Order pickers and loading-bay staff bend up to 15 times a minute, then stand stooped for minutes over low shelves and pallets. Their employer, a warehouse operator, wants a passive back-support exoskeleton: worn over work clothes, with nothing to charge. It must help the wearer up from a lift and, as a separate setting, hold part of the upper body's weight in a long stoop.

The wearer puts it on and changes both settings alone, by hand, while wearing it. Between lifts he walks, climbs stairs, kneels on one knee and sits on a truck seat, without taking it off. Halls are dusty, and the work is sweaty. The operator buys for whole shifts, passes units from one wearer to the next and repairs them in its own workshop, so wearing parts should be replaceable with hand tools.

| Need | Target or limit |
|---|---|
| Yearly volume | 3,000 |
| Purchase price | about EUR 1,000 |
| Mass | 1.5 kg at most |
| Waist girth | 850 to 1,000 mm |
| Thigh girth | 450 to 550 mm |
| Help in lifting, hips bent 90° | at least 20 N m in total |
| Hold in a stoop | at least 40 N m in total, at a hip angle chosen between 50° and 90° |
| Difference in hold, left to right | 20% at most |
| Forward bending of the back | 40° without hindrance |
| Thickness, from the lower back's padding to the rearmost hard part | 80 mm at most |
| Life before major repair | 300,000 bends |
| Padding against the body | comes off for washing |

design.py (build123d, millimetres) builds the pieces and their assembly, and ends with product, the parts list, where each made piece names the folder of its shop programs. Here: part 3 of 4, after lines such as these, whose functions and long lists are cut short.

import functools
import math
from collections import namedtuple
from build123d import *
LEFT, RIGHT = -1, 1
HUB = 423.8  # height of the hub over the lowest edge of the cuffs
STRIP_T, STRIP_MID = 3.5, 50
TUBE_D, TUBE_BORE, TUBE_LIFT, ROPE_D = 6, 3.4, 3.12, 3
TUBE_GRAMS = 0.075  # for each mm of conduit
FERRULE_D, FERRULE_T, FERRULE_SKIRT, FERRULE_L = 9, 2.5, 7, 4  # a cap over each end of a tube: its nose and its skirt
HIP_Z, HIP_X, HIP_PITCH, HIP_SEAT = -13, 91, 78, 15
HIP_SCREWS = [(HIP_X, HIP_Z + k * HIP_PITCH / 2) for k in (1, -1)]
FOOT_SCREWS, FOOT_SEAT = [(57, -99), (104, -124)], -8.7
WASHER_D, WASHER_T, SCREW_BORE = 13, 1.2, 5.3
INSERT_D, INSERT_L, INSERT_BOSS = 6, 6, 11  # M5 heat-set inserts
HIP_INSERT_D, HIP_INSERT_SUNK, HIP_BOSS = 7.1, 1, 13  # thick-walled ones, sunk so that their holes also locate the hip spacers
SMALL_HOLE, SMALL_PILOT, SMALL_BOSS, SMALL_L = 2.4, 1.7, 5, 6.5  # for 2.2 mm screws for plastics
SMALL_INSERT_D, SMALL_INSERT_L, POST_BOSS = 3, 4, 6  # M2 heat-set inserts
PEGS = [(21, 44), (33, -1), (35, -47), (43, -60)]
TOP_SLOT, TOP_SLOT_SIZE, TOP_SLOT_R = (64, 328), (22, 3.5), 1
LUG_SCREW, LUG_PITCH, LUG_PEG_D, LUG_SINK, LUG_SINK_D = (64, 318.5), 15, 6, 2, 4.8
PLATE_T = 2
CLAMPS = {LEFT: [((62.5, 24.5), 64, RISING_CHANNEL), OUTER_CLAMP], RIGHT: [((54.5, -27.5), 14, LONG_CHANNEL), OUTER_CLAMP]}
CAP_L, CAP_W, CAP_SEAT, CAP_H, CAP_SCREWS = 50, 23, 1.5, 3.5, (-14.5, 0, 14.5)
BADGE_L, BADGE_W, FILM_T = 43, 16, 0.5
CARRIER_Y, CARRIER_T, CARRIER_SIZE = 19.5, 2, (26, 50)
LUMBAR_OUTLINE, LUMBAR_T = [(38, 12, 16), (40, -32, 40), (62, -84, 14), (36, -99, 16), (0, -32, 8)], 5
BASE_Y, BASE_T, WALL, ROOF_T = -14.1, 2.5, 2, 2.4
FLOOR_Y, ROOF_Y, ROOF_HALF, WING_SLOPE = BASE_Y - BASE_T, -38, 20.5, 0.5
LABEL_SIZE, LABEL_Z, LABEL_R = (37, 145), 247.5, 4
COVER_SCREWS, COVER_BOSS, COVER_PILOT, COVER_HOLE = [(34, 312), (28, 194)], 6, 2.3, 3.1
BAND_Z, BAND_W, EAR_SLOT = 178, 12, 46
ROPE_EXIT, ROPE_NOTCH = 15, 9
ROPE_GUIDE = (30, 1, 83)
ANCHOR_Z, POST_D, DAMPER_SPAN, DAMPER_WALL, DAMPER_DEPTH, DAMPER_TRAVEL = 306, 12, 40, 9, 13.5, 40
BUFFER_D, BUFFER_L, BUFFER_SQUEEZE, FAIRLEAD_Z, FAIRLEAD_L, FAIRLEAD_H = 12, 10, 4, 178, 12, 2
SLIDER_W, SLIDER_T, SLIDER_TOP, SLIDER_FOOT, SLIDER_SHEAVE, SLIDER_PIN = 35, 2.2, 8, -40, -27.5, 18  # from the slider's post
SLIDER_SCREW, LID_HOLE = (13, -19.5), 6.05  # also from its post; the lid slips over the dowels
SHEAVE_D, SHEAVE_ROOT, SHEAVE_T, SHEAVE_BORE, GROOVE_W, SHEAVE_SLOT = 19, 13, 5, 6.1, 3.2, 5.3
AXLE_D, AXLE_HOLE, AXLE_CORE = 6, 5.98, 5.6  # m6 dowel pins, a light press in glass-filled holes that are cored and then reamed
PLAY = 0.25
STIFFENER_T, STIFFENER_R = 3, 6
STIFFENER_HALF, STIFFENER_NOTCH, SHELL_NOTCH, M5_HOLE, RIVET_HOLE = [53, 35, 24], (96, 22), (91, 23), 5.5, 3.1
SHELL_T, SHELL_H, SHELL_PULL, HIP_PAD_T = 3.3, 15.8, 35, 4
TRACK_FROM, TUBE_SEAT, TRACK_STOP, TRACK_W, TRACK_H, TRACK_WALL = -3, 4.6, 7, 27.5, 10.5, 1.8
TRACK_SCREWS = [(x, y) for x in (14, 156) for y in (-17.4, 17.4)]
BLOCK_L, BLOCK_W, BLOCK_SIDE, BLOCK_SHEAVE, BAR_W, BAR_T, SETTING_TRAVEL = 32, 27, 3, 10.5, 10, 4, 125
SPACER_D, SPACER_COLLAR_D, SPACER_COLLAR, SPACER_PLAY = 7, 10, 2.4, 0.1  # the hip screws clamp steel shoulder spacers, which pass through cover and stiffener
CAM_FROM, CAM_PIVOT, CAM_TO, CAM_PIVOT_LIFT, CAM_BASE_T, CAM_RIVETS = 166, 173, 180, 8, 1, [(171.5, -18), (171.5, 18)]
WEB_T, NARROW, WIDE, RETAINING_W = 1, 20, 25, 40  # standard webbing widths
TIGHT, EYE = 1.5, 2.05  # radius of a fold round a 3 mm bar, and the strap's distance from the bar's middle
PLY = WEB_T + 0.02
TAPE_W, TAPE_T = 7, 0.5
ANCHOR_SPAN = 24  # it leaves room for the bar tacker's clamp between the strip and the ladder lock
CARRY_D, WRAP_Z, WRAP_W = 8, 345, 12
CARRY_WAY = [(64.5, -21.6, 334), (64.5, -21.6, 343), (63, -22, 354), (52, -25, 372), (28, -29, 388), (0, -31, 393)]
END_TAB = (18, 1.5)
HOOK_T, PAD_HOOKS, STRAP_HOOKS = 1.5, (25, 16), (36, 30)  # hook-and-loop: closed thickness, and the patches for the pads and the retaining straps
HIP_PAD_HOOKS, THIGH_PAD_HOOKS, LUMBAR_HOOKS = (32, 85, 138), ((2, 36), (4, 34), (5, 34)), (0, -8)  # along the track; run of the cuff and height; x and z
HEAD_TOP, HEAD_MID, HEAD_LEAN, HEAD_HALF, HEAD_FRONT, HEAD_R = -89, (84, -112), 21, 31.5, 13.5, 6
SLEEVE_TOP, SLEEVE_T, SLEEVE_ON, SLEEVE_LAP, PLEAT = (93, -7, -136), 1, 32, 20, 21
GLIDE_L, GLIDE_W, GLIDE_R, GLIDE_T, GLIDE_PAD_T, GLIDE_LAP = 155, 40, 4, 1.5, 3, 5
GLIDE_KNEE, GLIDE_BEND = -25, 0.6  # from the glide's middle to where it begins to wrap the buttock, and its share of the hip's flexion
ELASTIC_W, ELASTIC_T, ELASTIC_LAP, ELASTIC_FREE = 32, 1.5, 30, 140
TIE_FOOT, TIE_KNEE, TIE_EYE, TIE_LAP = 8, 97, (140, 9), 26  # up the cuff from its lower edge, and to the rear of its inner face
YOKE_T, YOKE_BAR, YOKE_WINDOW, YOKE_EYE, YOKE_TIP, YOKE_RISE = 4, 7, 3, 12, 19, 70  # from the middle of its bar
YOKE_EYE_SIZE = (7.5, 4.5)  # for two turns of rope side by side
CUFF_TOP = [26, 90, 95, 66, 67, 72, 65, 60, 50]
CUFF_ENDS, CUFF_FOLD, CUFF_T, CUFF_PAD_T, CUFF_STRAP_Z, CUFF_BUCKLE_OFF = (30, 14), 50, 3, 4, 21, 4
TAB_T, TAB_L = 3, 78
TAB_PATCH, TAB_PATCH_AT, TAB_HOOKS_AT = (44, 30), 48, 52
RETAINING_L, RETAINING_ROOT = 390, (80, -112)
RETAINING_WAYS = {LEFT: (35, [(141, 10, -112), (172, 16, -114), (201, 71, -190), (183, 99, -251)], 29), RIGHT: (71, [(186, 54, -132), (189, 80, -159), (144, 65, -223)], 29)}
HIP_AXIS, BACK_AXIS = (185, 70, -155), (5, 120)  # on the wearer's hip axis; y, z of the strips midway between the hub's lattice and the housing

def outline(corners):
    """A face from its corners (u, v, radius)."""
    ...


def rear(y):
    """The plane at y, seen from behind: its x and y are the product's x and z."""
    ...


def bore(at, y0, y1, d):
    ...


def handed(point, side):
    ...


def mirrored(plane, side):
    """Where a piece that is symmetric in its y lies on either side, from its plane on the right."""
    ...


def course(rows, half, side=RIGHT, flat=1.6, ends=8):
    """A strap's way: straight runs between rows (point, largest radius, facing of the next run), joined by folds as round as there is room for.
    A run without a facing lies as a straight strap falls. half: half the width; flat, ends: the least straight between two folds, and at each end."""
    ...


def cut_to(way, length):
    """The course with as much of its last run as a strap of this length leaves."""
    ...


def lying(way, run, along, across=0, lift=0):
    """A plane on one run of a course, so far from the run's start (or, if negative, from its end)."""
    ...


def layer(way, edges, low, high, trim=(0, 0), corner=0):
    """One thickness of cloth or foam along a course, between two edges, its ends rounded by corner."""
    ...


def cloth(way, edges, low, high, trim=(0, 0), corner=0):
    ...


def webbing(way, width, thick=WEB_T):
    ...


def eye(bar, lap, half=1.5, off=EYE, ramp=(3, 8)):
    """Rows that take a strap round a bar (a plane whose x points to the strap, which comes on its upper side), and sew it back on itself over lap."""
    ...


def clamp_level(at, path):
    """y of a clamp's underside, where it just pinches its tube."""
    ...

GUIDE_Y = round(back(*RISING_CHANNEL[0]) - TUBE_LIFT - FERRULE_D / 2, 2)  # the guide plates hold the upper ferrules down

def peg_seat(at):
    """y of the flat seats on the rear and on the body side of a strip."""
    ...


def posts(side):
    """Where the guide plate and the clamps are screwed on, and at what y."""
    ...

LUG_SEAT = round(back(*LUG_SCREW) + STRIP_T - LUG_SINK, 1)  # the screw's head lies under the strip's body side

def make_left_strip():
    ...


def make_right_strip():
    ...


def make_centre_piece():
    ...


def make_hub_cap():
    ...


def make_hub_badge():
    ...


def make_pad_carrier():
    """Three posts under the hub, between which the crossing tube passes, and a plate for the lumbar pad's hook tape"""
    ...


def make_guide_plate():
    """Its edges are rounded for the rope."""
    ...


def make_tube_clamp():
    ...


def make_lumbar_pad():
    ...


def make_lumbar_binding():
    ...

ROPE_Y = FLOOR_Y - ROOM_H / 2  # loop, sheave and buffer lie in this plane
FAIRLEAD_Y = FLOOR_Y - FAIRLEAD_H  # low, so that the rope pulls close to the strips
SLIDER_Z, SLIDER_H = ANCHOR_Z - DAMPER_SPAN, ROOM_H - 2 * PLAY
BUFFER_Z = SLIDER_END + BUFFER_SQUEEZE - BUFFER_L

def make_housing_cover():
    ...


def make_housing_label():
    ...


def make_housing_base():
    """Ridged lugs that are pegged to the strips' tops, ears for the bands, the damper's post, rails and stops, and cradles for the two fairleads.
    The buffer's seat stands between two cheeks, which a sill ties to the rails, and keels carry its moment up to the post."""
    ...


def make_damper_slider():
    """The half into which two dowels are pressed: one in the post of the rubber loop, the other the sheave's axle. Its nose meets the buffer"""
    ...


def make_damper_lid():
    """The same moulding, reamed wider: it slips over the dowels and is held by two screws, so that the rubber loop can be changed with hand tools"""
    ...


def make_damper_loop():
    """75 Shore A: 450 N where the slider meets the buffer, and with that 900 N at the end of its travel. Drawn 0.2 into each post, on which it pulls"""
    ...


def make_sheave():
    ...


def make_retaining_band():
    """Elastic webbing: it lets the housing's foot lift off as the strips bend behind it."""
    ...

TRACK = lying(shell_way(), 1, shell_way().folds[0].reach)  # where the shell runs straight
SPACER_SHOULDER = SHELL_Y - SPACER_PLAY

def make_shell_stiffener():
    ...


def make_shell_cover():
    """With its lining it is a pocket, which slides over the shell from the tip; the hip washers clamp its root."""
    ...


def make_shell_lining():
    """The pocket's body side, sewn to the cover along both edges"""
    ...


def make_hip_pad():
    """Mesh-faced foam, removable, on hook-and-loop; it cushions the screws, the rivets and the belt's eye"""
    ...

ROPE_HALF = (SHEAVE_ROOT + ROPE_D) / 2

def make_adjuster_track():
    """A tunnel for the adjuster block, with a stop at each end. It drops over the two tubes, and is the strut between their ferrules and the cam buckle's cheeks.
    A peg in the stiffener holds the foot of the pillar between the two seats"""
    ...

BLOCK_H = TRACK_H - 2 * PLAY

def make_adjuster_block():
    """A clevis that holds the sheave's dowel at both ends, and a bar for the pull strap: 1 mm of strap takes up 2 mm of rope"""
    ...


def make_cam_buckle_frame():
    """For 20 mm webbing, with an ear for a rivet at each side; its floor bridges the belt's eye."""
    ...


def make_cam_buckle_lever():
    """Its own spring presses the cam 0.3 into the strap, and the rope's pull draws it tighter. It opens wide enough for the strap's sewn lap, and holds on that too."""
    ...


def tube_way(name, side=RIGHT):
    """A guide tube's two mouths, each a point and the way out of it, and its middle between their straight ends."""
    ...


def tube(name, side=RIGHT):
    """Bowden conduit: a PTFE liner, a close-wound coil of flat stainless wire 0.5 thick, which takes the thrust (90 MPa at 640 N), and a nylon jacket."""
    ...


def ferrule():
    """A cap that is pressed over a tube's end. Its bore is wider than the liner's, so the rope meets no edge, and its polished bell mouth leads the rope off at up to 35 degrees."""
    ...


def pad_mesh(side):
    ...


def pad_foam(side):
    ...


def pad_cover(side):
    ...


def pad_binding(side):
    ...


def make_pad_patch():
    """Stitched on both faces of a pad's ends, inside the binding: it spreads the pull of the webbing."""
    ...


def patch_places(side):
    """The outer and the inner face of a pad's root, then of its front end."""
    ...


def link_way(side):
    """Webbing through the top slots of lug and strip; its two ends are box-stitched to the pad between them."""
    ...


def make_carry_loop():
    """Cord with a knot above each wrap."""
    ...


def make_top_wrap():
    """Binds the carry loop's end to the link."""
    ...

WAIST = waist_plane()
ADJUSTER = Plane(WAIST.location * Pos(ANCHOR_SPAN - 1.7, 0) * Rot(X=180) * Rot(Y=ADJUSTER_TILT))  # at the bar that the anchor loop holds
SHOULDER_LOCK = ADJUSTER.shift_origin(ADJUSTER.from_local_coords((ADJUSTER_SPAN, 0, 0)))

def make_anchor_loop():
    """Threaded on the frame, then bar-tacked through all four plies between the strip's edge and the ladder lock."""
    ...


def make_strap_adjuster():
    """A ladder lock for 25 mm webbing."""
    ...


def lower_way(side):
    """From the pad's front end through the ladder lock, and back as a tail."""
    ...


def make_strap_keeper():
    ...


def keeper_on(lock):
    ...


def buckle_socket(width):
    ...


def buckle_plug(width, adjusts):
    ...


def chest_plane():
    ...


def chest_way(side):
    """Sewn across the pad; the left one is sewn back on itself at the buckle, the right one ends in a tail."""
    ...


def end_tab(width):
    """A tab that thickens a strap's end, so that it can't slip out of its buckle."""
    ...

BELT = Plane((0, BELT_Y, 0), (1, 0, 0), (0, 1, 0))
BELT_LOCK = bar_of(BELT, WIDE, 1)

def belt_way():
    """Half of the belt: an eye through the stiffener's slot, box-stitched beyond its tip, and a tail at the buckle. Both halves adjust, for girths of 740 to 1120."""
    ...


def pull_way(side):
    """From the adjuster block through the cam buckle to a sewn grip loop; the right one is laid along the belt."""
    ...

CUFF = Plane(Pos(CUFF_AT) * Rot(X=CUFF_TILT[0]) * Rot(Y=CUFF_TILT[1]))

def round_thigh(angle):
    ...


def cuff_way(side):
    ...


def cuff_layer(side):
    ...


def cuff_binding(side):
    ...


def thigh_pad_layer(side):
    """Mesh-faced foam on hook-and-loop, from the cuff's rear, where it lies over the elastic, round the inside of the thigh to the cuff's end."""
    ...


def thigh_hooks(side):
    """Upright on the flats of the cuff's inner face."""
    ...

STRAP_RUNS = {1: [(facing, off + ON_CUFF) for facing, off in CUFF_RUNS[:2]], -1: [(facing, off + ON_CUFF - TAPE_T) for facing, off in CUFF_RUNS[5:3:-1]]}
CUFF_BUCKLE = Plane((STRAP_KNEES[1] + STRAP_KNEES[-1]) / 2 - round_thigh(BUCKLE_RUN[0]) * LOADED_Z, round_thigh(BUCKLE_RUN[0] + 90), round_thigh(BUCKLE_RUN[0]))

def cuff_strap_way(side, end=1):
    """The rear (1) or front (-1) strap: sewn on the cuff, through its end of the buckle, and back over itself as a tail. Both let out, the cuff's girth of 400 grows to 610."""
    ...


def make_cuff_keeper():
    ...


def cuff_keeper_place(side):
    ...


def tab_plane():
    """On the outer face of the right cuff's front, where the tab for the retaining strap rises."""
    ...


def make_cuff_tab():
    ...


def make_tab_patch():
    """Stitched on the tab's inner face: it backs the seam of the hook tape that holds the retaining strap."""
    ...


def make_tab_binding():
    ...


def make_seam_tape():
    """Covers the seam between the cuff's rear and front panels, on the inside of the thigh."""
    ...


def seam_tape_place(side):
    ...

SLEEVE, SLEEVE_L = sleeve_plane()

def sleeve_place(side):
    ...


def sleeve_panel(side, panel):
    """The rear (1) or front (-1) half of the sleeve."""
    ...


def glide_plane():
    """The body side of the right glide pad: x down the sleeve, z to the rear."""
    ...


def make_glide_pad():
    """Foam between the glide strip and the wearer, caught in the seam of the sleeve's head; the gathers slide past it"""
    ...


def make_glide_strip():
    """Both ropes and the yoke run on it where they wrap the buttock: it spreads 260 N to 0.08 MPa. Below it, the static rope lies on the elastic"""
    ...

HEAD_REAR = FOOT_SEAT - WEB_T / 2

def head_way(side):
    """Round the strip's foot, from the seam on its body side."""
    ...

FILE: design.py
def head_edges():
    """Its top is level, and its lower edge square to the sleeve."""
    way = head_way(RIGHT)
    down = way.faces[0].cross(way.runs[0])
    return [[(plane.origin - p).dot(plane.z_dir) / down.dot(plane.z_dir) for p in way.points] for plane in (Plane.XY.offset(HEAD_TOP), Plane(SLEEVE.origin, z_dir=SLEEVE.y_dir))]


def sleeve_head(side):
    with BuildPart() as part:
        add(layer(head_way(side), head_edges(), -WEB_T / 2, WEB_T / 2))
        add([bore((side * x, z), HEAD_REAR - 1, HEAD_REAR + 1, M5_HOLE) for x, z in FOOT_SCREWS], mode=Mode.SUBTRACT)
    return part.part


def make_yoke():
    """A bar for the elastic and a rounded eye for the dynamic rope's hitch. With that knot, 12 long, it can rise by YOKE_RISE in the sleeve: a stride takes 31, a stair 48, kneeling on one knee 67"""
    half, shoulder = ELASTIC_W / 2 + 4, YOKE_BAR / 2 + YOKE_WINDOW
    with BuildPart() as part:
        with BuildSketch():
            add(outline([(x, k * y, r) for k in (1, -1) for x, y, r in ((-YOKE_BAR / 2 - 0.5, half, 1.5), (shoulder + 4.5, half, 4), (YOKE_TIP, 6, 10))[::k]]))
            with Locations((shoulder - 10, 0)):
                Rectangle(20, ELASTIC_W + 1, mode=Mode.SUBTRACT)
            with Locations((YOKE_EYE, 0)):
                SlotOverall(*YOKE_EYE_SIZE, rotation=90, mode=Mode.SUBTRACT)
        extrude(amount=YOKE_T / 2, both=True)
        faces = part.faces().filter_by(Plane.XY)
        fillet([edge for face in faces for edge in face.inner_wires()[0].edges()], 1.5)
        fillet([edge for face in part.faces().filter_by(Plane.XY) for edge in face.outer_wire().edges() if edge.center().X > shoulder + 0.5 or abs(edge.center().Y) > half - 0.1], 1.2)
        with BuildSketch(Plane.XZ):
            SlotOverall(YOKE_BAR, YOKE_T - 0.2)
        extrude(amount=ELASTIC_W / 2 + 1, both=True)
    return part.part


def anchorage():
    """On the right cuff's inner face, at its lower edge under the sleeve: x up the cuff, z to the rear."""
    plane = lying(cuff_way(RIGHT), 1, SLEEVE_ON + 1, 0, -CUFF_T / 2)
    return Plane(plane.origin, CUFF.z_dir, plane.z_dir)


ANCHORAGE = anchorage()
STRANDS = [-PLY - ELASTIC_T / 2 - k * (ELASTIC_T + 0.02) for k in (0, 1)]  # the elastic's two ends, stitched on the tie and through the cuff
YOKE_AT = TIE_FOOT + ELASTIC_LAP + ELASTIC_FREE
STRETCH = Plane(Pos(YOKE_AT, 0, 10) * Rot(Y=-4))  # the yoke's plane, which lies along the sleeve


def elastic_way():
    top, off, fold, over = (YOKE_BAR + ELASTIC_T) / 2 + 0.05, (YOKE_T + ELASTIC_T) / 2, 1.5 * ELASTIC_T, TAPE_T + 0.2
    strands = [[((TIE_FOOT, 0, z), None, (0, 0, 1)), ((TIE_KNEE, 0, z - over), 30), (STRETCH.from_local_coords((-20, 0, k * off)), 30), (STRETCH.from_local_coords((top, 0, k * off)), fold)]
               for z, k in zip(STRANDS, (1, -1))]
    return course([*strands[1], *(row[:2] for row in strands[0][::-1])], ELASTIC_W / 2)


def make_elastic():
    """Woven elastic for 140% of stretch: natural-rubber threads in a polyester weave, which takes the stitches. It is doubled over the yoke, and both ends are box-stitched low on the cuff.
    A bend of 90 degrees draws 133 mm, or 95%, at 140 N: 24 N m from both legs"""
    return webbing(elastic_way(), ELASTIC_W, ELASTIC_T)


TIE_LOOP = Plane((TIE_EYE[0], 0, TIE_EYE[1]), (TIE_KNEE - TIE_EYE[0], 0, -TIE_EYE[1] + 1), (TIE_EYE[1] - 1, 0, TIE_KNEE - TIE_EYE[0]))


def tie_way():
    on_panel, on_binding, edge = -WEB_T / 2, -WEB_T / 2 - TAPE_T, CUFF_TOP[1] - TAPE_W
    knee = TIE_LOOP.from_local_coords((0, 0, EYE))
    knee += TIE_LOOP.x_dir * ((on_binding - knee.Z) / TIE_LOOP.x_dir.Z)
    return course([((TIE_FOOT, 0, on_panel), None, (0, 0, 1)), ((edge - 6, 0, on_panel), 10), ((edge, 0, on_binding), 10), (knee, 10), *eye(TIE_LOOP, TIE_LAP)], NARROW / 2, ends=4)


def make_cuff_tie():
    """Webbing that is box-stitched down the whole height of the cuff, and ends in a loop for the static rope's hitch"""
    return webbing(tie_way(), NARROW)


@functools.cache
def retaining_way(side):
    """Elastic webbing from the sleeve's head round the side of the hip to the tab on the cuff's front."""
    y, tab = HEAD_FRONT + WEB_T, tab_plane()
    out, free, lead = RETAINING_WAYS[side]
    start = Vector(RETAINING_ROOT[0], y, RETAINING_ROOT[1])
    knee = start + Vector(out, 0, 0)
    on_tab = lambda along: tab.from_local_coords((along, 0, TAB_T + HOOK_T + WEB_T / 2))
    rows = [(start, None, (0, 1, 0)), (knee,), *((p,) for p in free), (on_tab(TAB_L + lead), 22, tab.z_dir), (on_tab(TAB_L - 44),)]
    return cut_to(course(rows, RETAINING_W / 2, side, ends=16), RETAINING_L)


def make_belt_strap():
    return webbing(belt_way(), WIDE)


def make_chest_end_tab():
    return end_tab(NARROW)


def make_cuff_end_tab():
    return end_tab(WIDE)


# ================================================================ sewn pieces that differ from left to right
def make_left_pad_foam():
    return cloth(*pad_foam(LEFT))


def make_right_pad_foam():
    return cloth(*pad_foam(RIGHT))


def make_left_pad_cover():
    return cloth(*pad_cover(LEFT))


def make_right_pad_cover():
    return cloth(*pad_cover(RIGHT))


def make_left_pad_mesh():
    return cloth(*pad_mesh(LEFT))


def make_right_pad_mesh():
    return cloth(*pad_mesh(RIGHT))


def make_left_pad_binding():
    return pad_binding(LEFT)


def make_right_pad_binding():
    return pad_binding(RIGHT)


def make_left_top_link():
    return webbing(link_way(LEFT), NARROW)


def make_right_top_link():
    return webbing(link_way(RIGHT), NARROW)


def make_left_shoulder_strap():
    return webbing(lower_way(LEFT), WIDE)


def make_right_shoulder_strap():
    return webbing(lower_way(RIGHT), WIDE)


def make_left_chest_strap():
    return webbing(chest_way(LEFT), NARROW)


def make_right_chest_strap():
    return webbing(chest_way(RIGHT), NARROW)


def make_left_pull_strap():
    return webbing(pull_way(LEFT), NARROW)


def make_right_pull_strap():
    return webbing(pull_way(RIGHT), NARROW)


def make_left_cuff():
    return cloth(*cuff_layer(LEFT))


def make_right_cuff():
    return cloth(*cuff_layer(RIGHT))


def make_left_cuff_binding():
    return cuff_binding(LEFT)


def make_right_cuff_binding():
    return cuff_binding(RIGHT)


def make_left_thigh_pad():
    return cloth(*thigh_pad_layer(LEFT))


def make_right_thigh_pad():
    return cloth(*thigh_pad_layer(RIGHT))


def make_left_cuff_strap():
    return webbing(cuff_strap_way(LEFT), WIDE)


def make_right_cuff_strap():
    return webbing(cuff_strap_way(RIGHT), WIDE)


def make_left_buckle_loop():
    return webbing(cuff_strap_way(LEFT, -1), WIDE)


def make_right_buckle_loop():
    return webbing(cuff_strap_way(RIGHT, -1), WIDE)


def make_left_sleeve_rear():
    return sleeve_panel(LEFT, 1)


def make_right_sleeve_rear():
    return sleeve_panel(RIGHT, 1)


def make_left_sleeve_front():
    return sleeve_panel(LEFT, -1)


def make_right_sleeve_front():
    return sleeve_panel(RIGHT, -1)


def make_left_sleeve_head():
    return sleeve_head(LEFT)


def make_right_sleeve_head():
    return sleeve_head(RIGHT)


def make_left_retaining_strap():
    return webbing(retaining_way(LEFT), RETAINING_W)


def make_right_retaining_strap():
    return webbing(retaining_way(RIGHT), RETAINING_W)


# ================================================================ standard parts
def tapping_screw(d, length):
    head, high = {2.2: (4.2, 1.8), 2.9: (5.5, 2.4)}[d]
    with BuildPart() as part:
        with BuildSketch(Plane.XZ):
            add(outline([(0, -length), (0.1 * d, -length), (d / 2, 0.8 * d - length), (d / 2, 0), (head / 2, 0), (head / 2, 0.58 * high), (head / 3, high), (0, high)]))
        revolve(axis=Axis.Z)
        with BuildSketch(Plane.XY.offset(high)):
            RegularPolygon(0.4 * d, 6)
        extrude(amount=-0.55 * high, mode=Mode.SUBTRACT)
    return part.part


def pan_screw():
    with BuildPart() as part:
        with BuildSketch(Plane.XZ):
            add(outline([(0, -6), (0.75, -6), (1, -5.75), (1, 0), (2, 0), (2, 0.7), (1.2, 1.6), (0, 1.6)]))
        revolve(axis=Axis.Z)
        with BuildSketch(Plane.XY.offset(1.6)):
            with PolarLocations(0, 2, angular_range=180):
                Rectangle(2, 0.5)
        extrude(amount=-0.9, mode=Mode.SUBTRACT)
    return part.part


def button_screw(length):
    with BuildPart() as part:
        with BuildSketch(Plane.XZ):
            with BuildLine():
                Polyline((1.9, 2.75), (0, 2.75), (0, -length), (1.9, -length), (2.5, 0.6 - length), (2.5, 0), (4.75, 0), (4.75, 0.4))
                RadiusArc((4.75, 0.4), (1.9, 2.75), -5)
            make_face()
        revolve(axis=Axis.Z)
        with BuildSketch(Plane.XY.offset(2.75)):
            RegularPolygon(1.5, 6, major_radius=False)
        extrude(amount=-1.6, mode=Mode.SUBTRACT)
    return part.part


def ring(inside, outside, low, high):
    with BuildPart() as part:
        with BuildSketch(Plane.XY.offset(low)):
            Circle(outside / 2)
            Circle(inside / 2, mode=Mode.SUBTRACT)
        extrude(amount=high - low)
    return part.part


def hip_spacer():
    """Its shank stands on the insert, so the screw's preload stays in metal; its collar keeps the stiffener down."""
    shank = HIP_INSERT_SUNK + STIFFENER_T + SPACER_PLAY
    with BuildPart() as part:
        Cylinder(SPACER_COLLAR_D / 2, SPACER_COLLAR, align=(Align.CENTER, Align.CENTER, Align.MIN))
        Cylinder(SPACER_D / 2, shank, align=(Align.CENTER, Align.CENTER, Align.MAX))
        Hole(SCREW_BORE / 2)
    return part.part


def hook_half(size):
    """The hook or the loop side of a patch of hook-and-loop tape."""
    with BuildPart() as part:
        Box(*size, HOOK_T / 2, align=(Align.CENTER, Align.CENTER, Align.MIN))
    return part.part


def dowel(length):
    with BuildPart() as part:
        Cylinder(AXLE_D / 2, length, align=(Align.CENTER, Align.CENTER, Align.MIN))
        chamfer(part.edges().filter_by(GeomType.CIRCLE), AXLE_D / 10)
    return part.part


def rubber_foot():
    with BuildPart() as part:
        Cone(0.42 * BUFFER_D, BUFFER_D / 2, BUFFER_L, align=(Align.CENTER, Align.CENTER, Align.MAX))
    return part.part


def rivet():
    grip = STIFFENER_T + CAM_BASE_T
    with BuildPart() as part:
        with BuildSketch(Plane.XZ):
            with BuildLine():
                Polyline((2.6, 0), (1.5, 0), (1.5, -grip), (2.6, -grip))
                RadiusArc((2.6, -grip), (0, -grip - 1.8), 2.8)
                Line((0, -grip - 1.8), (0, 1.8))
                RadiusArc((0, 1.8), (2.6, 0), 2.8)
            make_face()
        revolve(axis=Axis.Z)
    return part.part


# ================================================================ where the pieces lie
UP = Pos(Z=HUB)
SIDES, REAR, FRONT = (LEFT, RIGHT), (0, -1, 0), (0, 1, 0)
SHELL = {LEFT: UP * Pos(Z=HIP_Z) * Rot(Y=180), RIGHT: UP * Pos(Z=HIP_Z)}
ON_TRACK = {side: SHELL[side] * TRACK.location for side in SIDES}
BLOCK = {side: ON_TRACK[side] * Pos(TRACK_STOP, 0, PLAY) for side in SIDES}
SLIDER = UP * rear(FLOOR_Y - PLAY).location * Pos(0, SLIDER_Z)
SLIDER_HALVES = [SLIDER, SLIDER * Pos(Z=SLIDER_H) * Rot(Y=180)]
DAMPER_SHEAVE = SLIDER * Pos(0, SLIDER_SHEAVE, (SLIDER_H - SHEAVE_T) / 2)
BLOCK_SHEAVES = {side: BLOCK[side] * Pos(BLOCK_SHEAVE, 0, (BLOCK_H - SHEAVE_T) / 2) for side in SIDES}
TIE = {side: UP * mirrored(ANCHORAGE, side) for side in SIDES}
YOKE = {side: TIE[side] * STRETCH.location for side in SIDES}
TUBES = {"Left outer tube": ("outer", LEFT), "Right outer tube": ("outer", RIGHT), "Rising tube": ("rising", LEFT), "Long tube": ("long", RIGHT), "Crossing tube": ("crossing", RIGHT)}
MOUTHS = [UP * Plane(at, z_dir=out).location for one in TUBES.values() for at, out in tube_way(*one)[0]]
BUCKLES = [*(UP * mirrored(CUFF_BUCKLE, side) for side in SIDES), SHELL[RIGHT] * BELT.location]
LUMBAR = UP * rear(CARRIER_Y + CARRIER_T + HOOK_T + LUMBAR_T).location
LINING = {side: ON_TRACK[side] * Pos(Z=-STIFFENER_T - WEB_T) for side in SIDES}
GLIDE = {side: UP * mirrored(glide_plane(), side) for side in SIDES}
TAB = {side: UP * mirrored(tab_plane(), side) for side in SIDES}
SPACER_TOP = SPACER_SHOULDER - SPACER_COLLAR


def from_rear(at, y, side=RIGHT):
    """Where a screw or washer lies that is put in from behind."""
    return UP * Plane((side * at[0], y, at[1]), (1, 0, 0), (0, -1, 0)).location


def from_front(at, y, side=RIGHT):
    return UP * Plane((side * at[0], y, at[1]), (-1, 0, 0), (0, 1, 0)).location


# each patch of hook tape for a pad: the piece that it is fixed to, the pad, and its place
PAD_PATCHES = [("Pad carrier-1", "Lumbar pad-1", from_front(LUMBAR_HOOKS, CARRIER_Y + CARRIER_T) * Rot(Z=90)),
               *((f"Shell lining-{n}", f"Hip pad-{n}", LINING[side] * Pos(x, 0) * Rot(X=180) * Rot(Z=90)) for n, side in enumerate(SIDES, 1) for x in HIP_PAD_HOOKS),
               *((f"{hand} cuff-1", f"{hand} thigh pad-1", UP * place) for hand, side in zip(("Left", "Right"), SIDES) for place in thigh_hooks(side))]


def tab_on(way, outward):
    """At the end of a strap's tail, on the face that looks outward."""
    plane = lying(way, -1, -END_TAB[0] / 2)
    return Plane(plane.origin, plane.x_dir, plane.z_dir * math.copysign(1, plane.z_dir.dot(Vector(outward)))).offset(WEB_T / 2).location


if __name__ == "__main__":
    sheave, clamp, guide, band, yoke, wrap = make_sheave(), make_tube_clamp(), make_guide_plate(), make_retaining_band(), make_yoke(), make_top_wrap()
    stiffener, shell, hip_pad, adjuster_track, block = make_shell_stiffener(), make_shell_cover(), make_hip_pad(), make_adjuster_track(), make_adjuster_block()
    cam_frame, cam_lever, belt, anchor, lock, keeper = make_cam_buckle_frame(), make_cam_buckle_lever(), make_belt_strap(), make_anchor_loop(), make_strap_adjuster(), make_strap_keeper()
    elastic, cuff_tab, cuff_keeper, wide_end, wide_socket, wide_plug = make_elastic(), make_cuff_tab(), make_cuff_keeper(), make_cuff_end_tab(), buckle_socket(WIDE), buckle_plug(WIDE, True)
    tab_binding, seam_tape, cuff_tie, spacer = make_tab_binding(), make_seam_tape(), make_cuff_tie(), hip_spacer()
    lining, glide_pad, glide_strip, tab_patch = make_shell_lining(), make_glide_pad(), make_glide_strip(), make_tab_patch()
    pad_tape, strap_tape, hip_insert = hook_half(PAD_HOOKS), hook_half(STRAP_HOOKS), ring(5, HIP_INSERT_D, -INSERT_L, 0)
    small, long, track_screw, cover_screw = tapping_screw(2.2, SMALL_L), tapping_screw(2.2, 13), tapping_screw(2.2, 9.5), tapping_screw(2.9, 9.5)
    hip_screw, foot_screw, post_screw, cam_rivet = button_screw(14), button_screw(8), pan_screw(), rivet()
    washer, insert, small_insert = ring(SCREW_BORE, WASHER_D, 0, WASHER_T), ring(5, INSERT_D, -INSERT_L, 0), ring(2, SMALL_INSERT_D, -SMALL_INSERT_L, 0)
    slider, patch, eyelet, block_pin, slider_pin, fairlead = make_damper_slider(), make_pad_patch(), ferrule(), dowel(BLOCK_H), dowel(SLIDER_PIN), dowel(FAIRLEAD_L)
    clamps = [(side, at, angle, clamp_level(at, path)) for side in SIDES for at, angle, path in CLAMPS[side]]
    assembly = Compound(children=[
        UP * make_left_strip(),  # Left strip-1
        UP * make_right_strip(),  # Right strip-1
        *[from_rear(at, HIP_SEAT + HIP_INSERT_SUNK, side) * hip_insert for side in SIDES for at in HIP_SCREWS],  # Hip insert
        *[from_rear(at, FOOT_SEAT, side) * insert for side in SIDES for at in FOOT_SCREWS],  # Foot insert
        UP * make_centre_piece(),  # Centre piece-1
        *[from_front(at, peg_seat(at)[1], side) * small for side in SIDES for at in PEGS],  # Peg screw
        from_rear((0, 0), CAP_SEAT) * Rot(Z=90) * make_hub_cap(),  # Hub cap-1
        from_rear((0, 0), CAP_SEAT - CAP_H + FILM_T) * Rot(Z=90) * make_hub_badge(),  # Hub badge-1
        *[from_rear((0, z), CAP_SEAT - CAP_H + FILM_T + 2) * long for z in CAP_SCREWS],  # Hub screw
        UP * make_pad_carrier(),  # Pad carrier-1
        LUMBAR * make_lumbar_pad(),  # Lumbar pad-1
        LUMBAR * make_lumbar_binding(),  # Lumbar binding-1
        *[place * pad_tape for _, _, place in PAD_PATCHES],  # Pad hook tape
        *[place * Pos(Z=HOOK_T / 2) * pad_tape for _, _, place in PAD_PATCHES],  # Pad loop tape
        UP * tube("outer", LEFT),  # Left outer tube-1
        UP * tube("outer"),  # Right outer tube-1
        UP * tube("rising", LEFT),  # Rising tube-1
        UP * tube("long"),  # Long tube-1
        UP * tube("crossing"),  # Crossing tube-1
        *[place * eyelet for place in MOUTHS],  # Ferrule
        from_front((0, 0), GUIDE_Y - PLATE_T) * guide,  # Guide plate-1
        from_rear((0, 0), GUIDE_Y) * guide,  # Guide plate-2
        *[from_rear(at, y, side) * Rot(Z=side * angle) * clamp for side, at, angle, y in clamps],  # Tube clamp
        *[from_rear(at, y, side) * small_insert for side in SIDES for at, y in posts(side)],  # Post insert

        *[from_rear(at, y - PLATE_T, side) * post_screw for side in SIDES for at, y in posts(side)],  # Post screw
        *[from_rear(PEGS[0], GUIDE_Y - PLATE_T, side) * small for side in SIDES],  # Guide screw
        UP * make_housing_base(),  # Housing base-1
        UP * make_housing_cover(),  # Housing cover-1
        from_rear((0, LABEL_Z), ROOF_Y + FILM_T) * make_housing_label(),  # Housing label-1
        *[from_front(at, BASE_Y, side) * cover_screw for side in SIDES for at in COVER_SCREWS],  # Cover screw
        *[from_front(LUG_SCREW, LUG_SEAT, side) * small for side in SIDES],  # Lug screw
        SLIDER_HALVES[0] * slider,  # Damper slider-1
        SLIDER_HALVES[1] * make_damper_lid(),  # Damper lid-1
        *[place * Pos(*SLIDER_SCREW, LUG_SINK) * Rot(X=180) * long for place in SLIDER_HALVES],  # Slider screw
        *[SLIDER * Pos(0, y, (SLIDER_H - SLIDER_PIN) / 2) * slider_pin for y in (0, SLIDER_SHEAVE)],  # Slider pin
        UP * Pos(0, ROPE_Y, BUFFER_Z) * Rot(X=180) * rubber_foot(),  # Buffer-1
        *[UP * Pos(side * ROPE_EXIT - FAIRLEAD_L / 2, FAIRLEAD_Y, FAIRLEAD_Z) * Rot(Y=90) * fairlead for side in SIDES],  # Fairlead
        SLIDER * Pos(0, DAMPER_SPAN / 2, (SLIDER_H - DAMPER_DEPTH) / 2) * Rot(Z=90) * make_damper_loop(),  # Damper loop-1
        *[place * sheave for place in (*BLOCK_SHEAVES.values(), DAMPER_SHEAVE)],  # Sheave
        *[UP * Pos(Z=BAND_Z) * Rot(Y=angle) * band for angle in (180, 0)],  # Retaining band
        *[SHELL[side] * stiffener for side in SIDES],  # Shell stiffener
        *[SHELL[side] * shell for side in SIDES],  # Shell cover
        *[LINING[side] * lining for side in SIDES],  # Shell lining
        *[LINING[side] * Pos(Z=-HOOK_T - HIP_PAD_T) * hip_pad for side in SIDES],  # Hip pad
        *[ON_TRACK[side] * adjuster_track for side in SIDES],  # Adjuster track
        *[ON_TRACK[side] * Pos(*at, -STIFFENER_T) * Rot(X=180) * track_screw for side in SIDES for at in TRACK_SCREWS],  # Track screw
        *[BLOCK[side] * block for side in SIDES],  # Adjuster block
        *[BLOCK[side] * Pos(BLOCK_SHEAVE, 0) * block_pin for side in SIDES],  # Block pin
        *[ON_TRACK[side] * cam_frame for side in SIDES],  # Cam buckle frame
        *[ON_TRACK[side] * cam_lever for side in SIDES],  # Cam buckle lever
        *[ON_TRACK[side] * Pos(*at, CAM_BASE_T) * cam_rivet for side in SIDES for at in CAM_RIVETS],  # Rivet
        *[from_rear(at, SPACER_SHOULDER, side) * spacer for side in SIDES for at in HIP_SCREWS],  # Hip spacer
        *[from_rear(at, SPACER_TOP, side) * washer for side in SIDES for at in HIP_SCREWS],  # Hip washer
        *[from_rear(at, SPACER_TOP - WASHER_T, side) * hip_screw for side in SIDES for at in HIP_SCREWS],  # Hip screw
        UP * make_left_pull_strap(),  # Left pull strap-1
        UP * make_right_pull_strap(),  # Right pull strap-1
        *[SHELL[side] * belt for side in SIDES],  # Belt strap
        *[place * wide_socket for place in BUCKLES],  # Buckle socket
        *[place * wide_plug for place in BUCKLES],  # Buckle plug
        UP * make_left_pad_foam(),  # Left pad foam-1
        UP * make_right_pad_foam(),  # Right pad foam-1
        UP * make_left_pad_cover(),  # Left pad cover-1
        UP * make_right_pad_cover(),  # Right pad cover-1
        UP * make_left_pad_mesh(),  # Left pad mesh-1
        UP * make_right_pad_mesh(),  # Right pad mesh-1
        UP * make_left_pad_binding(),  # Left pad binding-1
        UP * make_right_pad_binding(),  # Right pad binding-1
        *[UP * place * patch for side in SIDES for place in patch_places(side)],  # Pad patch
        UP * make_left_top_link(),  # Left top link-1
        UP * make_right_top_link(),  # Right top link-1
        UP * make_carry_loop(),  # Carry loop-1
        *[UP * Pos(side * (TOP_SLOT[0] + 2), CARRY_WAY[0][1] + 6.6, WRAP_Z) * Rot(X=-90) * wrap for side in SIDES],  # Top wrap
        UP * make_left_shoulder_strap(),  # Left shoulder strap-1
        UP * make_right_shoulder_strap(),  # Right shoulder strap-1
        *[UP * mirrored(WAIST, side) * Pos(ANCHOR_SPAN / 2, 0) * anchor for side in SIDES],  # Anchor loop
        *[UP * mirrored(ADJUSTER, side) * lock for side in SIDES],  # Strap adjuster
        *[place * keeper for side in SIDES for place in (UP * mirrored(keeper_on(SHOULDER_LOCK), side), SHELL[side] * keeper_on(BELT_LOCK).location)],  # Strap keeper
        *[place * wide_end for side in SIDES for place in (UP * tab_on(lower_way(side), REAR), SHELL[side] * tab_on(belt_way(), FRONT))],  # Strap end tab
        UP * make_left_chest_strap(),  # Left chest strap-1
        UP * make_right_chest_strap(),  # Right chest strap-1
        UP * chest_plane().location * buckle_socket(NARROW),  # Chest socket-1
        UP * chest_plane().location * buckle_plug(NARROW, False),  # Chest plug-1
        UP * tab_on(chest_way(RIGHT), REAR) * make_chest_end_tab(),  # Chest end tab-1
        UP * make_left_sleeve_head(),  # Left sleeve head-1
        UP * make_right_sleeve_head(),  # Right sleeve head-1
        *[from_rear(at, FOOT_SEAT - WEB_T, side) * washer for side in SIDES for at in FOOT_SCREWS],  # Foot washer
        *[from_rear(at, FOOT_SEAT - WEB_T - WASHER_T, side) * foot_screw for side in SIDES for at in FOOT_SCREWS],  # Foot screw
        UP * sleeve_place(LEFT) * make_left_sleeve_rear(),  # Left sleeve rear-1
        UP * sleeve_place(RIGHT) * make_right_sleeve_rear(),  # Right sleeve rear-1
        UP * sleeve_place(LEFT) * make_left_sleeve_front(),  # Left sleeve front-1
        UP * sleeve_place(RIGHT) * make_right_sleeve_front(),  # Right sleeve front-1
        *[GLIDE[side] * glide_pad for side in SIDES],  # Glide pad
        *[GLIDE[side] * Pos(Z=GLIDE_PAD_T) * glide_strip for side in SIDES],  # Glide strip
        *[YOKE[side] * yoke for side in SIDES],  # Yoke
        *[TIE[side] * elastic for side in SIDES],  # Elastic
        *[TIE[side] * cuff_tie for side in SIDES],  # Cuff tie
        UP * make_left_cuff(),  # Left cuff-1
        UP * make_right_cuff(),  # Right cuff-1
        UP * make_left_cuff_binding(),  # Left cuff binding-1
        UP * make_right_cuff_binding(),  # Right cuff binding-1
        UP * make_left_thigh_pad(),  # Left thigh pad-1
        UP * make_right_thigh_pad(),  # Right thigh pad-1
        UP * make_left_cuff_strap(),  # Left cuff strap-1
        UP * make_right_cuff_strap(),  # Right cuff strap-1
        UP * make_left_buckle_loop(),  # Left buckle loop-1
        UP * make_right_buckle_loop(),  # Right buckle loop-1
        *[UP * cuff_keeper_place(side) * cuff_keeper for side in SIDES],  # Cuff keeper
        *[UP * tab_on(cuff_strap_way(side, end), handed(round_thigh(STRAP_RUNS[end][1][0]), side)) * wide_end for side in SIDES for end in (1, -1)],  # Cuff end tab
        *[TAB[side] * cuff_tab for side in SIDES],  # Cuff tab
        *[TAB[side] * tab_binding for side in SIDES],  # Tab binding
        *[TAB[side] * Pos(TAB_PATCH_AT, 0, -TAPE_T) * tab_patch for side in SIDES],  # Tab patch
        *[TAB[side] * Pos(TAB_HOOKS_AT, 0, TAB_T) * strap_tape for side in SIDES],  # Strap hook tape
        *[TAB[side] * Pos(TAB_HOOKS_AT, 0, TAB_T + HOOK_T / 2) * strap_tape for side in SIDES],  # Strap loop tape
        *[UP * seam_tape_place(side) * seam_tape for side in SIDES],  # Seam tape
        UP * make_left_retaining_strap(),  # Left retaining strap-1
        UP * make_right_retaining_strap(),  # Right retaining strap-1
    ])

    # ================================================================ the product
    def spot(point):
        return list((UP * Pos(point)).position)

    def way_of(place, axis=(0, 0, 1)):
        return list((place * Pos(axis)).position - place.position)

    def numbered(name, first, last):
        return [f"{name}-{k}" for k in range(first, last + 1)]

    def made(names, material, finish, **more):
        return {name: {"folder": name.lower().replace(" ", "_"), "material": material, "finish": finish, **more} for name in names}

    def bought(name, what, material, finish, **more):
        return {name: {"bought": what, "material": material, "finish": finish, **more}}

    def pairs(*names):
        return [f"{hand} {name}" for name in names for hand in ("Left", "Right")]

    def inserts(n):
        return [*numbered("Hip insert", 2 * n - 1, 2 * n), *numbered("Foot insert", 2 * n - 1, 2 * n), *numbered("Post insert", 6 * n - 5, 6 * n)]

    def tapes(pad):
        """The hook and the loop side of each patch that holds a pad."""
        return [[f"Pad hook tape-{k}", f"Pad loop tape-{k}"] for k, (_, held, _) in enumerate(PAD_PATCHES, 1) if held == pad]

    def put(copies, way=None, travel=30):
        return {"put": [copies] if isinstance(copies, str) else copies, **({"from": list(way), "travel": travel} if way else {})}

    def laid(*copies, how="threaded"):
        return [{"put": [copy], "in_place": how} for copy in copies]

    BLACK, SLATE, CLOTH, WEBBING, NEON, GREY = "#161618 plastic", "#46464b plastic", "#38383c fabric", "#2a2a2c fabric", "#c6f00a fabric", "#8c8c8e fabric"
    HANDS = [(LEFT, "Left", 1), (RIGHT, "Right", 2)]
    pieces = {
        **made(pairs("strip"), "PA6", BLACK),
        **made(["Centre piece", "Hub cap", "Pad carrier"], "PA6", "#28282b plastic"),
        **made(["Housing base"], "PA6-GF30", "#28282b plastic"),
        **made(["Guide plate", "Tube clamp"], "PA6", BLACK),
        **made(["Housing cover"], "PA6", SLATE),
        **made(["Hub badge"], "PET", BLACK),
        **made(["Housing label"], "PET", "#18222c plastic"),
        **made(["Sheave"], "acetal (POM)", "white plastic"),
        **made(["Damper slider", "Damper lid", "Adjuster block"], "PBT-GF30", BLACK),
        **made(["Adjuster track", "Yoke"], "PA6-GF30", BLACK),
        **made(["Damper loop"], "rubber NR", "black rubber"),
        **made(["Shell stiffener"], "PP", BLACK),
        **made(["Glide strip"], "PP", BLACK, flexible=True),
        **made(["Shell cover"], "foam", "#414145 fabric"),
        **made(["Glide pad", *pairs("pad foam")], "foam", "#232326 foam"),
        **made(["Lumbar pad", "Hip pad", *pairs("thigh pad")], "foam", "#232326 fabric"),  # faced with mesh
        **made(["Cuff tab", "Shell lining", *pairs("pad mesh")], "fabric", "#232326 fabric"),
        **made(["Seam tape", "Pad patch", "Tab patch", *pairs("pad cover", "cuff", "sleeve head", "sleeve rear", "sleeve front")], "fabric", CLOTH),
        **made(["Retaining band", "Belt strap", "Anchor loop", "Strap keeper", "Top wrap", "Cuff keeper", "Cuff tie",
                *pairs("top link", "shoulder strap", "chest strap", "cuff strap", "buckle loop", "retaining strap")], "fabric", WEBBING),
        **made(["Elastic"], "rubber NR", WEBBING),  # rubber threads, covered and woven with polyester
        **made(pairs("pull strap"), "fabric", NEON),
        **made(["Chest end tab", "Cuff end tab"], "fabric", GREY),
        **made(["Strap end tab"], "fabric", WEBBING, folder="cuff_end_tab"),
        **bought("Carry loop", "round braided polyester cord 8 mm, cut to length", "fabric", WEBBING),
        **{name: {"bought": "polyester binding tape 22 mm, cut to length", "material": "fabric", "finish": WEBBING} for name in ("Lumbar binding", "Tab binding", *pairs("pad binding", "cuff binding"))},
        **{f"{use} {half} tape": {"bought": f"hook-and-loop tape {width} mm, cut to length", "material": "fabric", "finish": "#232326 fabric"}
           for use, (_, width) in (("Pad", PAD_HOOKS), ("Strap", STRAP_HOOKS)) for half in ("hook", "loop")},
        **{name: {"bought": "Bowden conduit 6 x 3.4, stainless flat-wire coil with PTFE liner and nylon jacket, cut to length", "material": "PA6", "finish": "#303034 plastic", "flexible": True,
                  "grams": round(TUBE_GRAMS * (tube_way(*one)[1].length + 2 * FERRULE_L), 1)} for name, one in TUBES.items()},
        **bought("Ferrule", "bell-mouthed end cap for 6 mm Bowden conduit", "stainless steel", "blackened steel"),
        **{name: {"bought": "spring-loaded cam buckle for 20 mm webbing, 2.5 kN", "material": "zinc", "finish": "black paint"} for name in ("Cam buckle frame", "Cam buckle lever")},
        **bought("Hip spacer", "shoulder spacer for M5, shank 7, collar 10", "stainless steel", "stainless steel"),
        **{name: {"bought": "plain washer 5.3 x 13 x 1.2", "material": "stainless steel", "finish": "stainless steel"} for name in ("Hip washer", "Foot washer")},
        **bought("Hip insert", "knurled heat-set insert M5 x 6, 7.1 across", "brass C360", "brass", threads=[{"male": False, "d": 5, "pitch": 0.8, "from": [0, 0, 0], "to": [0, 0, -INSERT_L]}]),
        **{name: {"bought": "side-release buckle for 25 mm webbing", "material": "acetal (POM)", "finish": BLACK} for name in ("Buckle socket", "Buckle plug")},
        **{name: {"bought": "side-release buckle for 20 mm webbing", "material": "acetal (POM)", "finish": BLACK} for name in ("Chest socket", "Chest plug")},
        **bought("Strap adjuster", "ladder lock for 25 mm webbing", "acetal (POM)", BLACK),
        **{name: {"bought": "TAPPING 2.2x6.5", "finish": "blackened steel"} for name in ("Peg screw", "Guide screw", "Lug screw")},
        **{name: {"bought": what, "finish": "stainless steel"} for name, what in (
            ("Hub screw", "TAPPING 2.2x13"), ("Slider screw", "TAPPING 2.2x13"), ("Track screw", "TAPPING 2.2x9.5"), ("Cover screw", "TAPPING 2.9x9.5"),
            ("Block pin", "ISO2338 6x10"), ("Slider pin", "ISO2338 6x18"), ("Fairlead", "ISO2338 6x12"))},
        "Buffer": {"bought": "FOOT 12x10"},
        # the machine screws come with a locking patch
        "Hip screw": {"bought": "ISO7380 M5x14", "finish": "stainless steel"}, "Foot screw": {"bought": "ISO7380 M5x8", "finish": "stainless steel"},
        "Post screw": {"bought": "ISO7045 M2x6", "finish": "blackened steel"}, "Post insert": {"bought": "INSERT M2x4"}, "Foot insert": {"bought": "INSERT M5x6"}, "Rivet": {"bought": "RIVET 3x4"},
    }
    bodies = {"pelvis": ["Centre piece-1"],
              "back": ["Housing base-1", "Housing cover-1", "Housing label-1", *numbered("Cover screw", 1, 4), *numbered("Lug screw", 1, 2), *numbered("Fairlead", 1, 2), "Buffer-1", *numbered("Pad patch", 1, 8),
                       "Damper loop-1", *numbered("Retaining band", 1, 2), "Carry loop-1", "Top wrap-1", "Top wrap-2", "Chest socket-1", "Chest plug-1", "Chest end tab-1",
                       *(f"{name}-1" for name in pairs("pad foam", "pad cover", "pad mesh", "pad binding", "chest strap", "top link"))],
              "right upright": ["Right strip-1", "Right outer tube-1", "Long tube-1", "Right sleeve head-1", "Glide pad-2", "Glide strip-2", "Yoke-2", "Right shoulder strap-1", "Guide plate-2", "Anchor loop-2", "Strap adjuster-2",
                                "Strap keeper-3", "Strap end tab-3", *(f"Ferrule-{k}" for k in (3, 4, 7, 8)),
                                *inserts(2), *numbered("Post screw", 7, 12), *(f"{name}-{k}" for name in ("Tube clamp", "Hip washer", "Hip screw", "Foot washer", "Foot screw") for k in (3, 4))],
              "damper": ["Damper slider-1", "Damper lid-1", *numbered("Slider screw", 1, 2), *numbered("Slider pin", 1, 2)], "damper sheave": ["Sheave-3"]}
    joins = [["Hub badge-1", "Hub cap-1", "glue"], ["Housing label-1", "Housing cover-1", "glue"], ["Lumbar binding-1", "Lumbar pad-1", "sew"],
             ["Chest plug-1", "Left chest strap-1", "sew"], ["Chest end tab-1", "Right chest strap-1", "sew"], ["Buffer-1", "Housing base-1", "glue"],
             *([pin, "Damper slider-1", "press"] for pin in numbered("Slider pin", 1, 2)),
             *([copy, f"{name}-1", "press"] for k, name in enumerate(TUBES) for copy in numbered("Ferrule", 2 * k + 1, 2 * k + 2)),
             # The pads come off for washing: the hook side of each patch stays on its host, and the loop side on the pad. On the plastic carrier the tape is self-adhesive.
             *([f"Pad hook tape-{k}", host, "glue" if host == "Pad carrier-1" else "sew"] for k, (host, _, _) in enumerate(PAD_PATCHES, 1)),
             *([f"Pad loop tape-{k}", pad, "sew"] for k, (_, pad, _) in enumerate(PAD_PATCHES, 1)),
             ["Chest socket-1", "Right chest strap-1", "sew"], ["Belt strap-1", "Buckle plug-3", "sew"], ["Belt strap-2", "Buckle socket-3", "sew"],  # pinched in the buckles' ladder locks
             *([copy, f"{hand} strip-1", "press"] for _, hand, n in HANDS for copy in inserts(n))]  # knurled, and melted in
    flexion = {"type": "hinge", "range": [0, 60]}
    joints = [{"name": "back flexion", "on": "pelvis", "moves": "back", "at": spot((-STRIP_MID, *BACK_AXIS)), "axis": [-1, 0, 0], "flexes": "Left strip-1", **flexion},
              {"name": "right upright", "on": "back", "moves": "right upright", "at": spot((STRIP_MID, *BACK_AXIS)), "axis": [1, 0, 0], "flexes": "Right strip-1", **flexion},
              {"name": "damper", "type": "slide", "on": "back", "moves": "damper", "at": list(SLIDER.position), "axis": [0, 0, -1], "range": [0, DAMPER_TRAVEL]},
              {"name": "damper sheave", "type": "hinge", "on": "damper", "moves": "damper sheave", "at": list(DAMPER_SHEAVE.position), "axis": [0, 1, 0]}]
    stops = [{"joint": "damper", "at": at, "between": ["Damper slider-1", "Housing base-1"]} for at in (0, DAMPER_TRAVEL)]
    slings, limbs = [], []
    springs = [{"copy": "Damper loop-1", "from": ["back", spot((0, ROPE_Y, ANCHOR_Z))], "to": ["damper", spot((0, ROPE_Y, SLIDER_Z))]}]
    for side, hand, n in HANDS:
        setting, upright, thigh = ("static", "pelvis", "left thigh") if side == LEFT else ("dynamic", "right upright", "right thigh")
        own = lambda *names: [f"{hand} {name}-1" for name in names]
        shared = lambda *names: [f"{name}-{n}" for name in names]
        (shoulder_keeper, belt_keeper), (shoulder_end, belt_end), cuff_ends = (numbered(name, 2 * n - 1, 2 * n) for name in ("Strap keeper", "Strap end tab", "Cuff end tab"))
        patches = numbered("Pad patch", 4 * n - 3, 4 * n)
        bodies |= {f"{setting} adjuster": [*shared("Adjuster block", "Block pin"), *own("pull strap")], f"{setting} sheave": shared("Sheave"), f"{setting} cam": shared("Cam buckle lever"),
                   thigh: [*own("cuff", "cuff binding", "thigh pad", "cuff strap", "buckle loop", "retaining strap", "sleeve rear", "sleeve front"), *cuff_ends,
                           *shared("Cuff keeper", "Cuff tab", "Tab binding", "Tab patch", "Strap hook tape", "Strap loop tape", "Seam tape", "Buckle socket", "Buckle plug", "Cuff tie", "Elastic"),
                           *(copy for patch in tapes(*own("thigh pad")) for copy in patch)]}
        sewn = [own("pad binding", "pad cover"), own("pad binding", "pad mesh"), own("pad binding", "chest strap"), *zip(patches, own("pad cover", "pad mesh") * 2),
                *zip(patches, own("top link", "top link", "shoulder strap")), [*own("shoulder strap"), shoulder_end], [*shared("Belt strap"), belt_end],
                [*own("top link"), "Carry loop-1"], [*shared("Top wrap"), "Carry loop-1"],
                own("cuff binding", "cuff"), own("cuff binding", "cuff strap"), own("cuff", "buckle loop"), [*own("cuff"), *shared("Cuff tie")], shared("Elastic", "Cuff tie"),
                *zip(own("cuff strap", "buckle loop"), cuff_ends), [*own("cuff binding"), *shared("Cuff keeper")], [*own("cuff binding"), *shared("Tab binding")], shared("Tab binding", "Cuff tab"),
                [*own("cuff"), *shared("Seam tape")], own("retaining strap", "sleeve head"), shared("Shell lining", "Shell cover"), shared("Tab patch", "Cuff tab"), shared("Strap hook tape", "Cuff tab"),
                [*shared("Strap loop tape"), *own("retaining strap")], shared("Glide strip", "Glide pad"), [*shared("Glide pad"), *own("sleeve head")],
                own("sleeve rear", "sleeve front"), own("sleeve rear", "sleeve head"), own("sleeve front", "sleeve head"), own("sleeve rear", "cuff")]
        # The webbing is sewn to itself in a loop round these, and the thread doesn't pass through them
        looped = [own("top link", "strip"), [*own("top link"), "Housing base-1"], [*shared("Retaining band"), *own("strip")], [*shared("Retaining band"), "Housing base-1"],
                  [*shared("Anchor loop"), *own("strip")], shared("Anchor loop", "Strap adjuster"), [*own("shoulder strap"), shoulder_keeper], [*shared("Belt strap"), belt_keeper],
                  [*own("pull strap"), *shared("Adjuster block")], shared("Belt strap", "Shell stiffener")]
        # These straps are set to the wearer, and pinched in their ladder locks
        adjusted = [[*own("shoulder strap"), *shared("Strap adjuster")], [*own("cuff strap"), *shared("Buckle socket")], [*own("buckle loop"), *shared("Buckle plug")]]
        joins += [[*pair, "sew"] for pair in sewn + looped + adjusted] + [[*own("pad foam", "pad cover"), "glue"], [*shared("Block pin", "Adjuster block"), "press"]]
        springs += [{"copy": f"Elastic-{n}", "from": [upright, list(YOKE[side].position)], "to": [thigh, list((TIE[side] * Pos(TIE_FOOT, 0, STRANDS[0])).position)]}]
        # The hip's bearing is the wearer's own joint, which the sleeve and the retaining strap follow
        joints += [{"name": f"{hand.lower()} hip", "type": "hinge", "on": upright, "moves": thigh, "at": spot((side * HIP_AXIS[0], *HIP_AXIS[1:])), "axis": [1, 0, 0], "range": [-15, 120], "flexes": f"{hand} retaining strap-1"},
                   {"name": f"{setting} cam", "type": "hinge", "on": "pelvis", "moves": f"{setting} cam", "at": list((ON_TRACK[side] * Pos(CAM_PIVOT, 0, CAM_PIVOT_LIFT)).position),
                    "axis": way_of(ON_TRACK[side], (0, -1, 0)), "range": [0, 35], "holds_by": shared("Cam buckle lever", "Cam buckle frame")},
                   {"name": f"{setting} setting", "type": "slide", "on": "pelvis", "moves": f"{setting} adjuster", "at": list(BLOCK[side].position), "axis": way_of(ON_TRACK[side], (1, 0, 0)),
                    "range": [0, SETTING_TRAVEL], "after": {f"{setting} cam": 35}, "holds_by": [*shared("Cam buckle lever"), *own("pull strap")]},
                   {"name": f"{setting} freewheel", "type": "hinge", "on": f"{setting} adjuster", "moves": f"{setting} sheave", "at": list(BLOCK_SHEAVES[side].position), "axis": way_of(BLOCK_SHEAVES[side])}]
        stops += [{"joint": f"{setting} setting", "at": at, "between": shared("Adjuster block", "Adjuster track")} for at in (0, SETTING_TRAVEL)]
        slings += [[f"{hand} shoulder strap-1", "back", upright], *([copy, thigh, upright] for copy in own("sleeve rear", "sleeve front"))]
        # The glide strip and its pad curve with the sleeve round the buttock
        limbs += [{"name": f"{hand.lower()} {name.lower()}", "of": f"{name}-{n}", "box": [[GLIDE_KNEE, -GLIDE_W, -1], [GLIDE_L, GLIDE_W, GLIDE_PAD_T + 1]],
                   "at": list((GLIDE[side] * Pos(GLIDE_KNEE, 0, GLIDE_PAD_T)).position), "axis": way_of(GLIDE[side], (0, 1, 0)), "range": [0, 120 * GLIDE_BEND]} for name in ("Glide pad", "Glide strip")]

    def through_tube(name, order=1):
        ((start, behind), (end, ahead)), path = tube_way(*TUBES[f"{name} tube"])
        rows = [(start, -behind), *((path @ (k / 12), path % (k / 12)) for k in range(1, 12)), (end, ahead)]
        return [["pelvis", spot(at), list(run * order)] for at, run in rows[::order]]

    def round_sheave(body, place, start, turn):
        """Half a turn in a sheave's groove."""
        return [[body, list((place * Rot(Z=start + turn * a) * Pos(ROPE_HALF + 0.1, 0, SHEAVE_T / 2)).position), way_of(place * Rot(Z=start + turn * a), (0, turn, 0))] for a in (0, 45, 90, 135, 180)]

    def to_leg(side, static, tube_name, order):
        """From a rope's hitch up the sleeve to a tube's mouth: the dynamic rope starts at the yoke, the static one at the cuff's tie, and passes behind the elastic."""
        upright, thigh = ("pelvis", "left thigh") if side == LEFT else ("right upright", "right thigh")
        body, mouth = thigh if static else upright, min((at for at, _ in tube_way(*TUBES[f"{tube_name} tube"])[0]), key=lambda p: p.Z)
        place = TIE[side] * Pos(TIE_LOOP.origin) if static else YOKE[side]
        hitch, through, rising = ((0, 0, 0), (0, side, 0), (14, side * 13, 6)) if static else ((YOKE_EYE, 0, -3), (0, 0, 1), (YOKE_TIP + 4, 0, 5))
        rows = [[body, list((place * Pos(p)).position), way_of(place, Vector(run) * order)] for p, run in ((hitch, through), (rising, (1, 0, 0)))]
        rows += [[upright, list((YOKE[side] * Pos(YOKE_EYE, side * 13, 6)).position), way_of(YOKE[side], (order, 0, 0))]] if static else []
        return (rows + [["pelvis", spot((mouth.X + side * 6, -2, SLEEVE_TOP[2] + 4)), [0, 0, order]]])[::order]

    def to_housing(side, order):
        low, high = handed(ROPE_GUIDE, side), Vector(side * ROPE_EXIT, FAIRLEAD_Y - (AXLE_D + ROPE_D) / 2 - 0.1, FAIRLEAD_Z)
        return [[body, spot(p), list((high - low).normalized() * order)] for body, p in (("pelvis", low), ("back", high))][::order]

    # Passive: no supply, motors or boards. Two ropes of braided UHMWPE, 5 kN, carry the thighs' pull to the adjusters and the damper.
    # The elastics begin to pull at DYNAMIC_SLACK / HIP_LEVER, 84 degrees of hip flexion, with the right strap let out, so that the wearer can sit, and from upright with it pulled home.
    # The static hold begins at 101 degrees with the left strap let out, and at 17 with it pulled home; the damper gives 27 degrees more.
    # Each rope's end is passed twice through the yoke's eye or the tie's loop and tied with a buntline hitch, 12 long, whose tail is whipped and stitched; it holds 2 kN.
    # The liners and the greased dowels keep the friction at 0.05: with 260 N a side at the damper, the left cuff is held with 370 N and the right, whose rope turns less, with 270 N.
    cables = [{"d": ROPE_D, "finish": "#1c1c1c fabric", "through": [*to_leg(RIGHT, False, "Right outer", 1), *through_tube("Right outer"), *round_sheave("dynamic adjuster", BLOCK_SHEAVES[RIGHT], -90, 1),
                                                                    *through_tube("Crossing", -1), *to_leg(LEFT, False, "Crossing", -1)]},
              {"d": ROPE_D, "finish": NEON, "through": [*to_leg(LEFT, True, "Left outer", 1), *through_tube("Left outer"), *round_sheave("static adjuster", BLOCK_SHEAVES[LEFT], 90, -1), *through_tube("Rising", -1),
                                                         *to_housing(LEFT, 1), *round_sheave("damper", DAMPER_SHEAVE, 180, -1), *to_housing(RIGHT, -1), *through_tube("Long"), *to_leg(RIGHT, True, "Long", -1)]}]

    # Pads, tapes and straps that are "threaded" are laid on and sewn where they lie
    # The shells hang on their spacers until the pockets have been drawn over them. The sheaves' dowels are greased.
    # The ropes are drawn through the laid tubes and round their sheaves while tracks and housing are still open, and tied on before the legs are screwed on.
    order = [put("Centre piece-1"),
             *({"group": f"{hand} upright", "steps": [put(f"{hand} strip-1"), put(inserts(n), REAR)]} for _, hand, n in HANDS),
             put("@Left upright", FRONT, 60), put("@Right upright", FRONT, 60), put(numbered("Peg screw", 1, 8), FRONT)]
    adjusters, soft_goods = [], []

    for side, hand, n in HANDS:
        own = lambda *names: [f"{hand} {name}-1" for name in names]
        shared = lambda *names: [f"{name}-{n}" for name in names]
        both = lambda name: numbered(name, 2 * n - 1, 2 * n)
        out, inward, cuff_out = way_of(ON_TRACK[side]), way_of(ON_TRACK[side], (0, 0, -1)), handed(CUFF_BUCKLE.z_dir, side)
        order += [{"group": f"{hand} shell", "steps": [put(shared("Shell stiffener")), *laid(*shared("Belt strap")), put(shared("Cam buckle frame", "Cam buckle lever"), out), put(both("Rivet"), out)]},
                  put(f"@{hand} shell", REAR, 320), put(both("Hip spacer"), REAR)]
        adjusters += [{"group": f"{hand} block", "steps": [put(shared("Adjuster block")), put(shared("Sheave"), way_of(ON_TRACK[side], (-1, 0, 0))), put(shared("Block pin"), out)]},
                      put(f"@{hand} block", out), *laid(*own("pull strap")), put(shared("Adjuster track"), out), put(numbered("Track screw", 4 * n - 3, 4 * n), inward),
                      {"group": f"{hand} pocket", "steps": [put(shared("Shell cover")), put(shared("Shell lining"), inward)]}, *laid(f"@{hand} pocket"),
                      put(both("Hip washer"), REAR), put(both("Hip screw"), REAR), *(put(patch, inward) for patch in tapes(*shared("Hip pad"))), put(shared("Hip pad"), inward)]
        soft_goods += [{"group": f"{hand} tab", "steps": [put(shared("Cuff tab")), *laid(*shared("Tab binding", "Tab patch")), put(shared("Strap hook tape", "Strap loop tape"), way_of(TAB[side]))]},
                       {"group": f"{hand} glide", "steps": [put(shared("Glide pad")), put(shared("Glide strip"), way_of(GLIDE[side]))]},
                       {"group": f"{hand} leg", "steps": [
                           put(own("cuff")), *laid(*shared("Seam tape"), *own("cuff binding"), *shared("Cuff tie")), put(shared("Yoke"), REAR), *laid(*shared("Elastic")),
                           put(shared("Buckle socket", "Buckle plug"), cuff_out), *laid(*own("cuff strap", "buckle loop"), *shared("Cuff keeper"), *both("Cuff end tab")), put(f"@{hand} tab", FRONT),
                           put(own("sleeve rear"), REAR, 40), put(f"@{hand} glide", FRONT, 40), put(own("sleeve front"), FRONT, 40), put(own("sleeve head"), (0, 0, 1), 60),
                           *(put(patch, way_of(place), 10) for patch, place in zip(tapes(*own("thigh pad")), thigh_hooks(side))), *laid(*own("retaining strap", "thigh pad"))]},
                       put(f"@{hand} leg", (0, 0, -1), 60), put(both("Foot washer"), REAR), put(both("Foot screw"), REAR),
                       *laid(*own("top link", "pad mesh", "pad foam", "pad cover", "pad binding"), *numbered("Pad patch", 4 * n - 3, 4 * n), *own("chest strap"), *shared("Anchor loop")),
                       put(shared("Strap adjuster"), REAR), *laid(*own("shoulder strap"), *both("Strap keeper"), *both("Strap end tab"))]
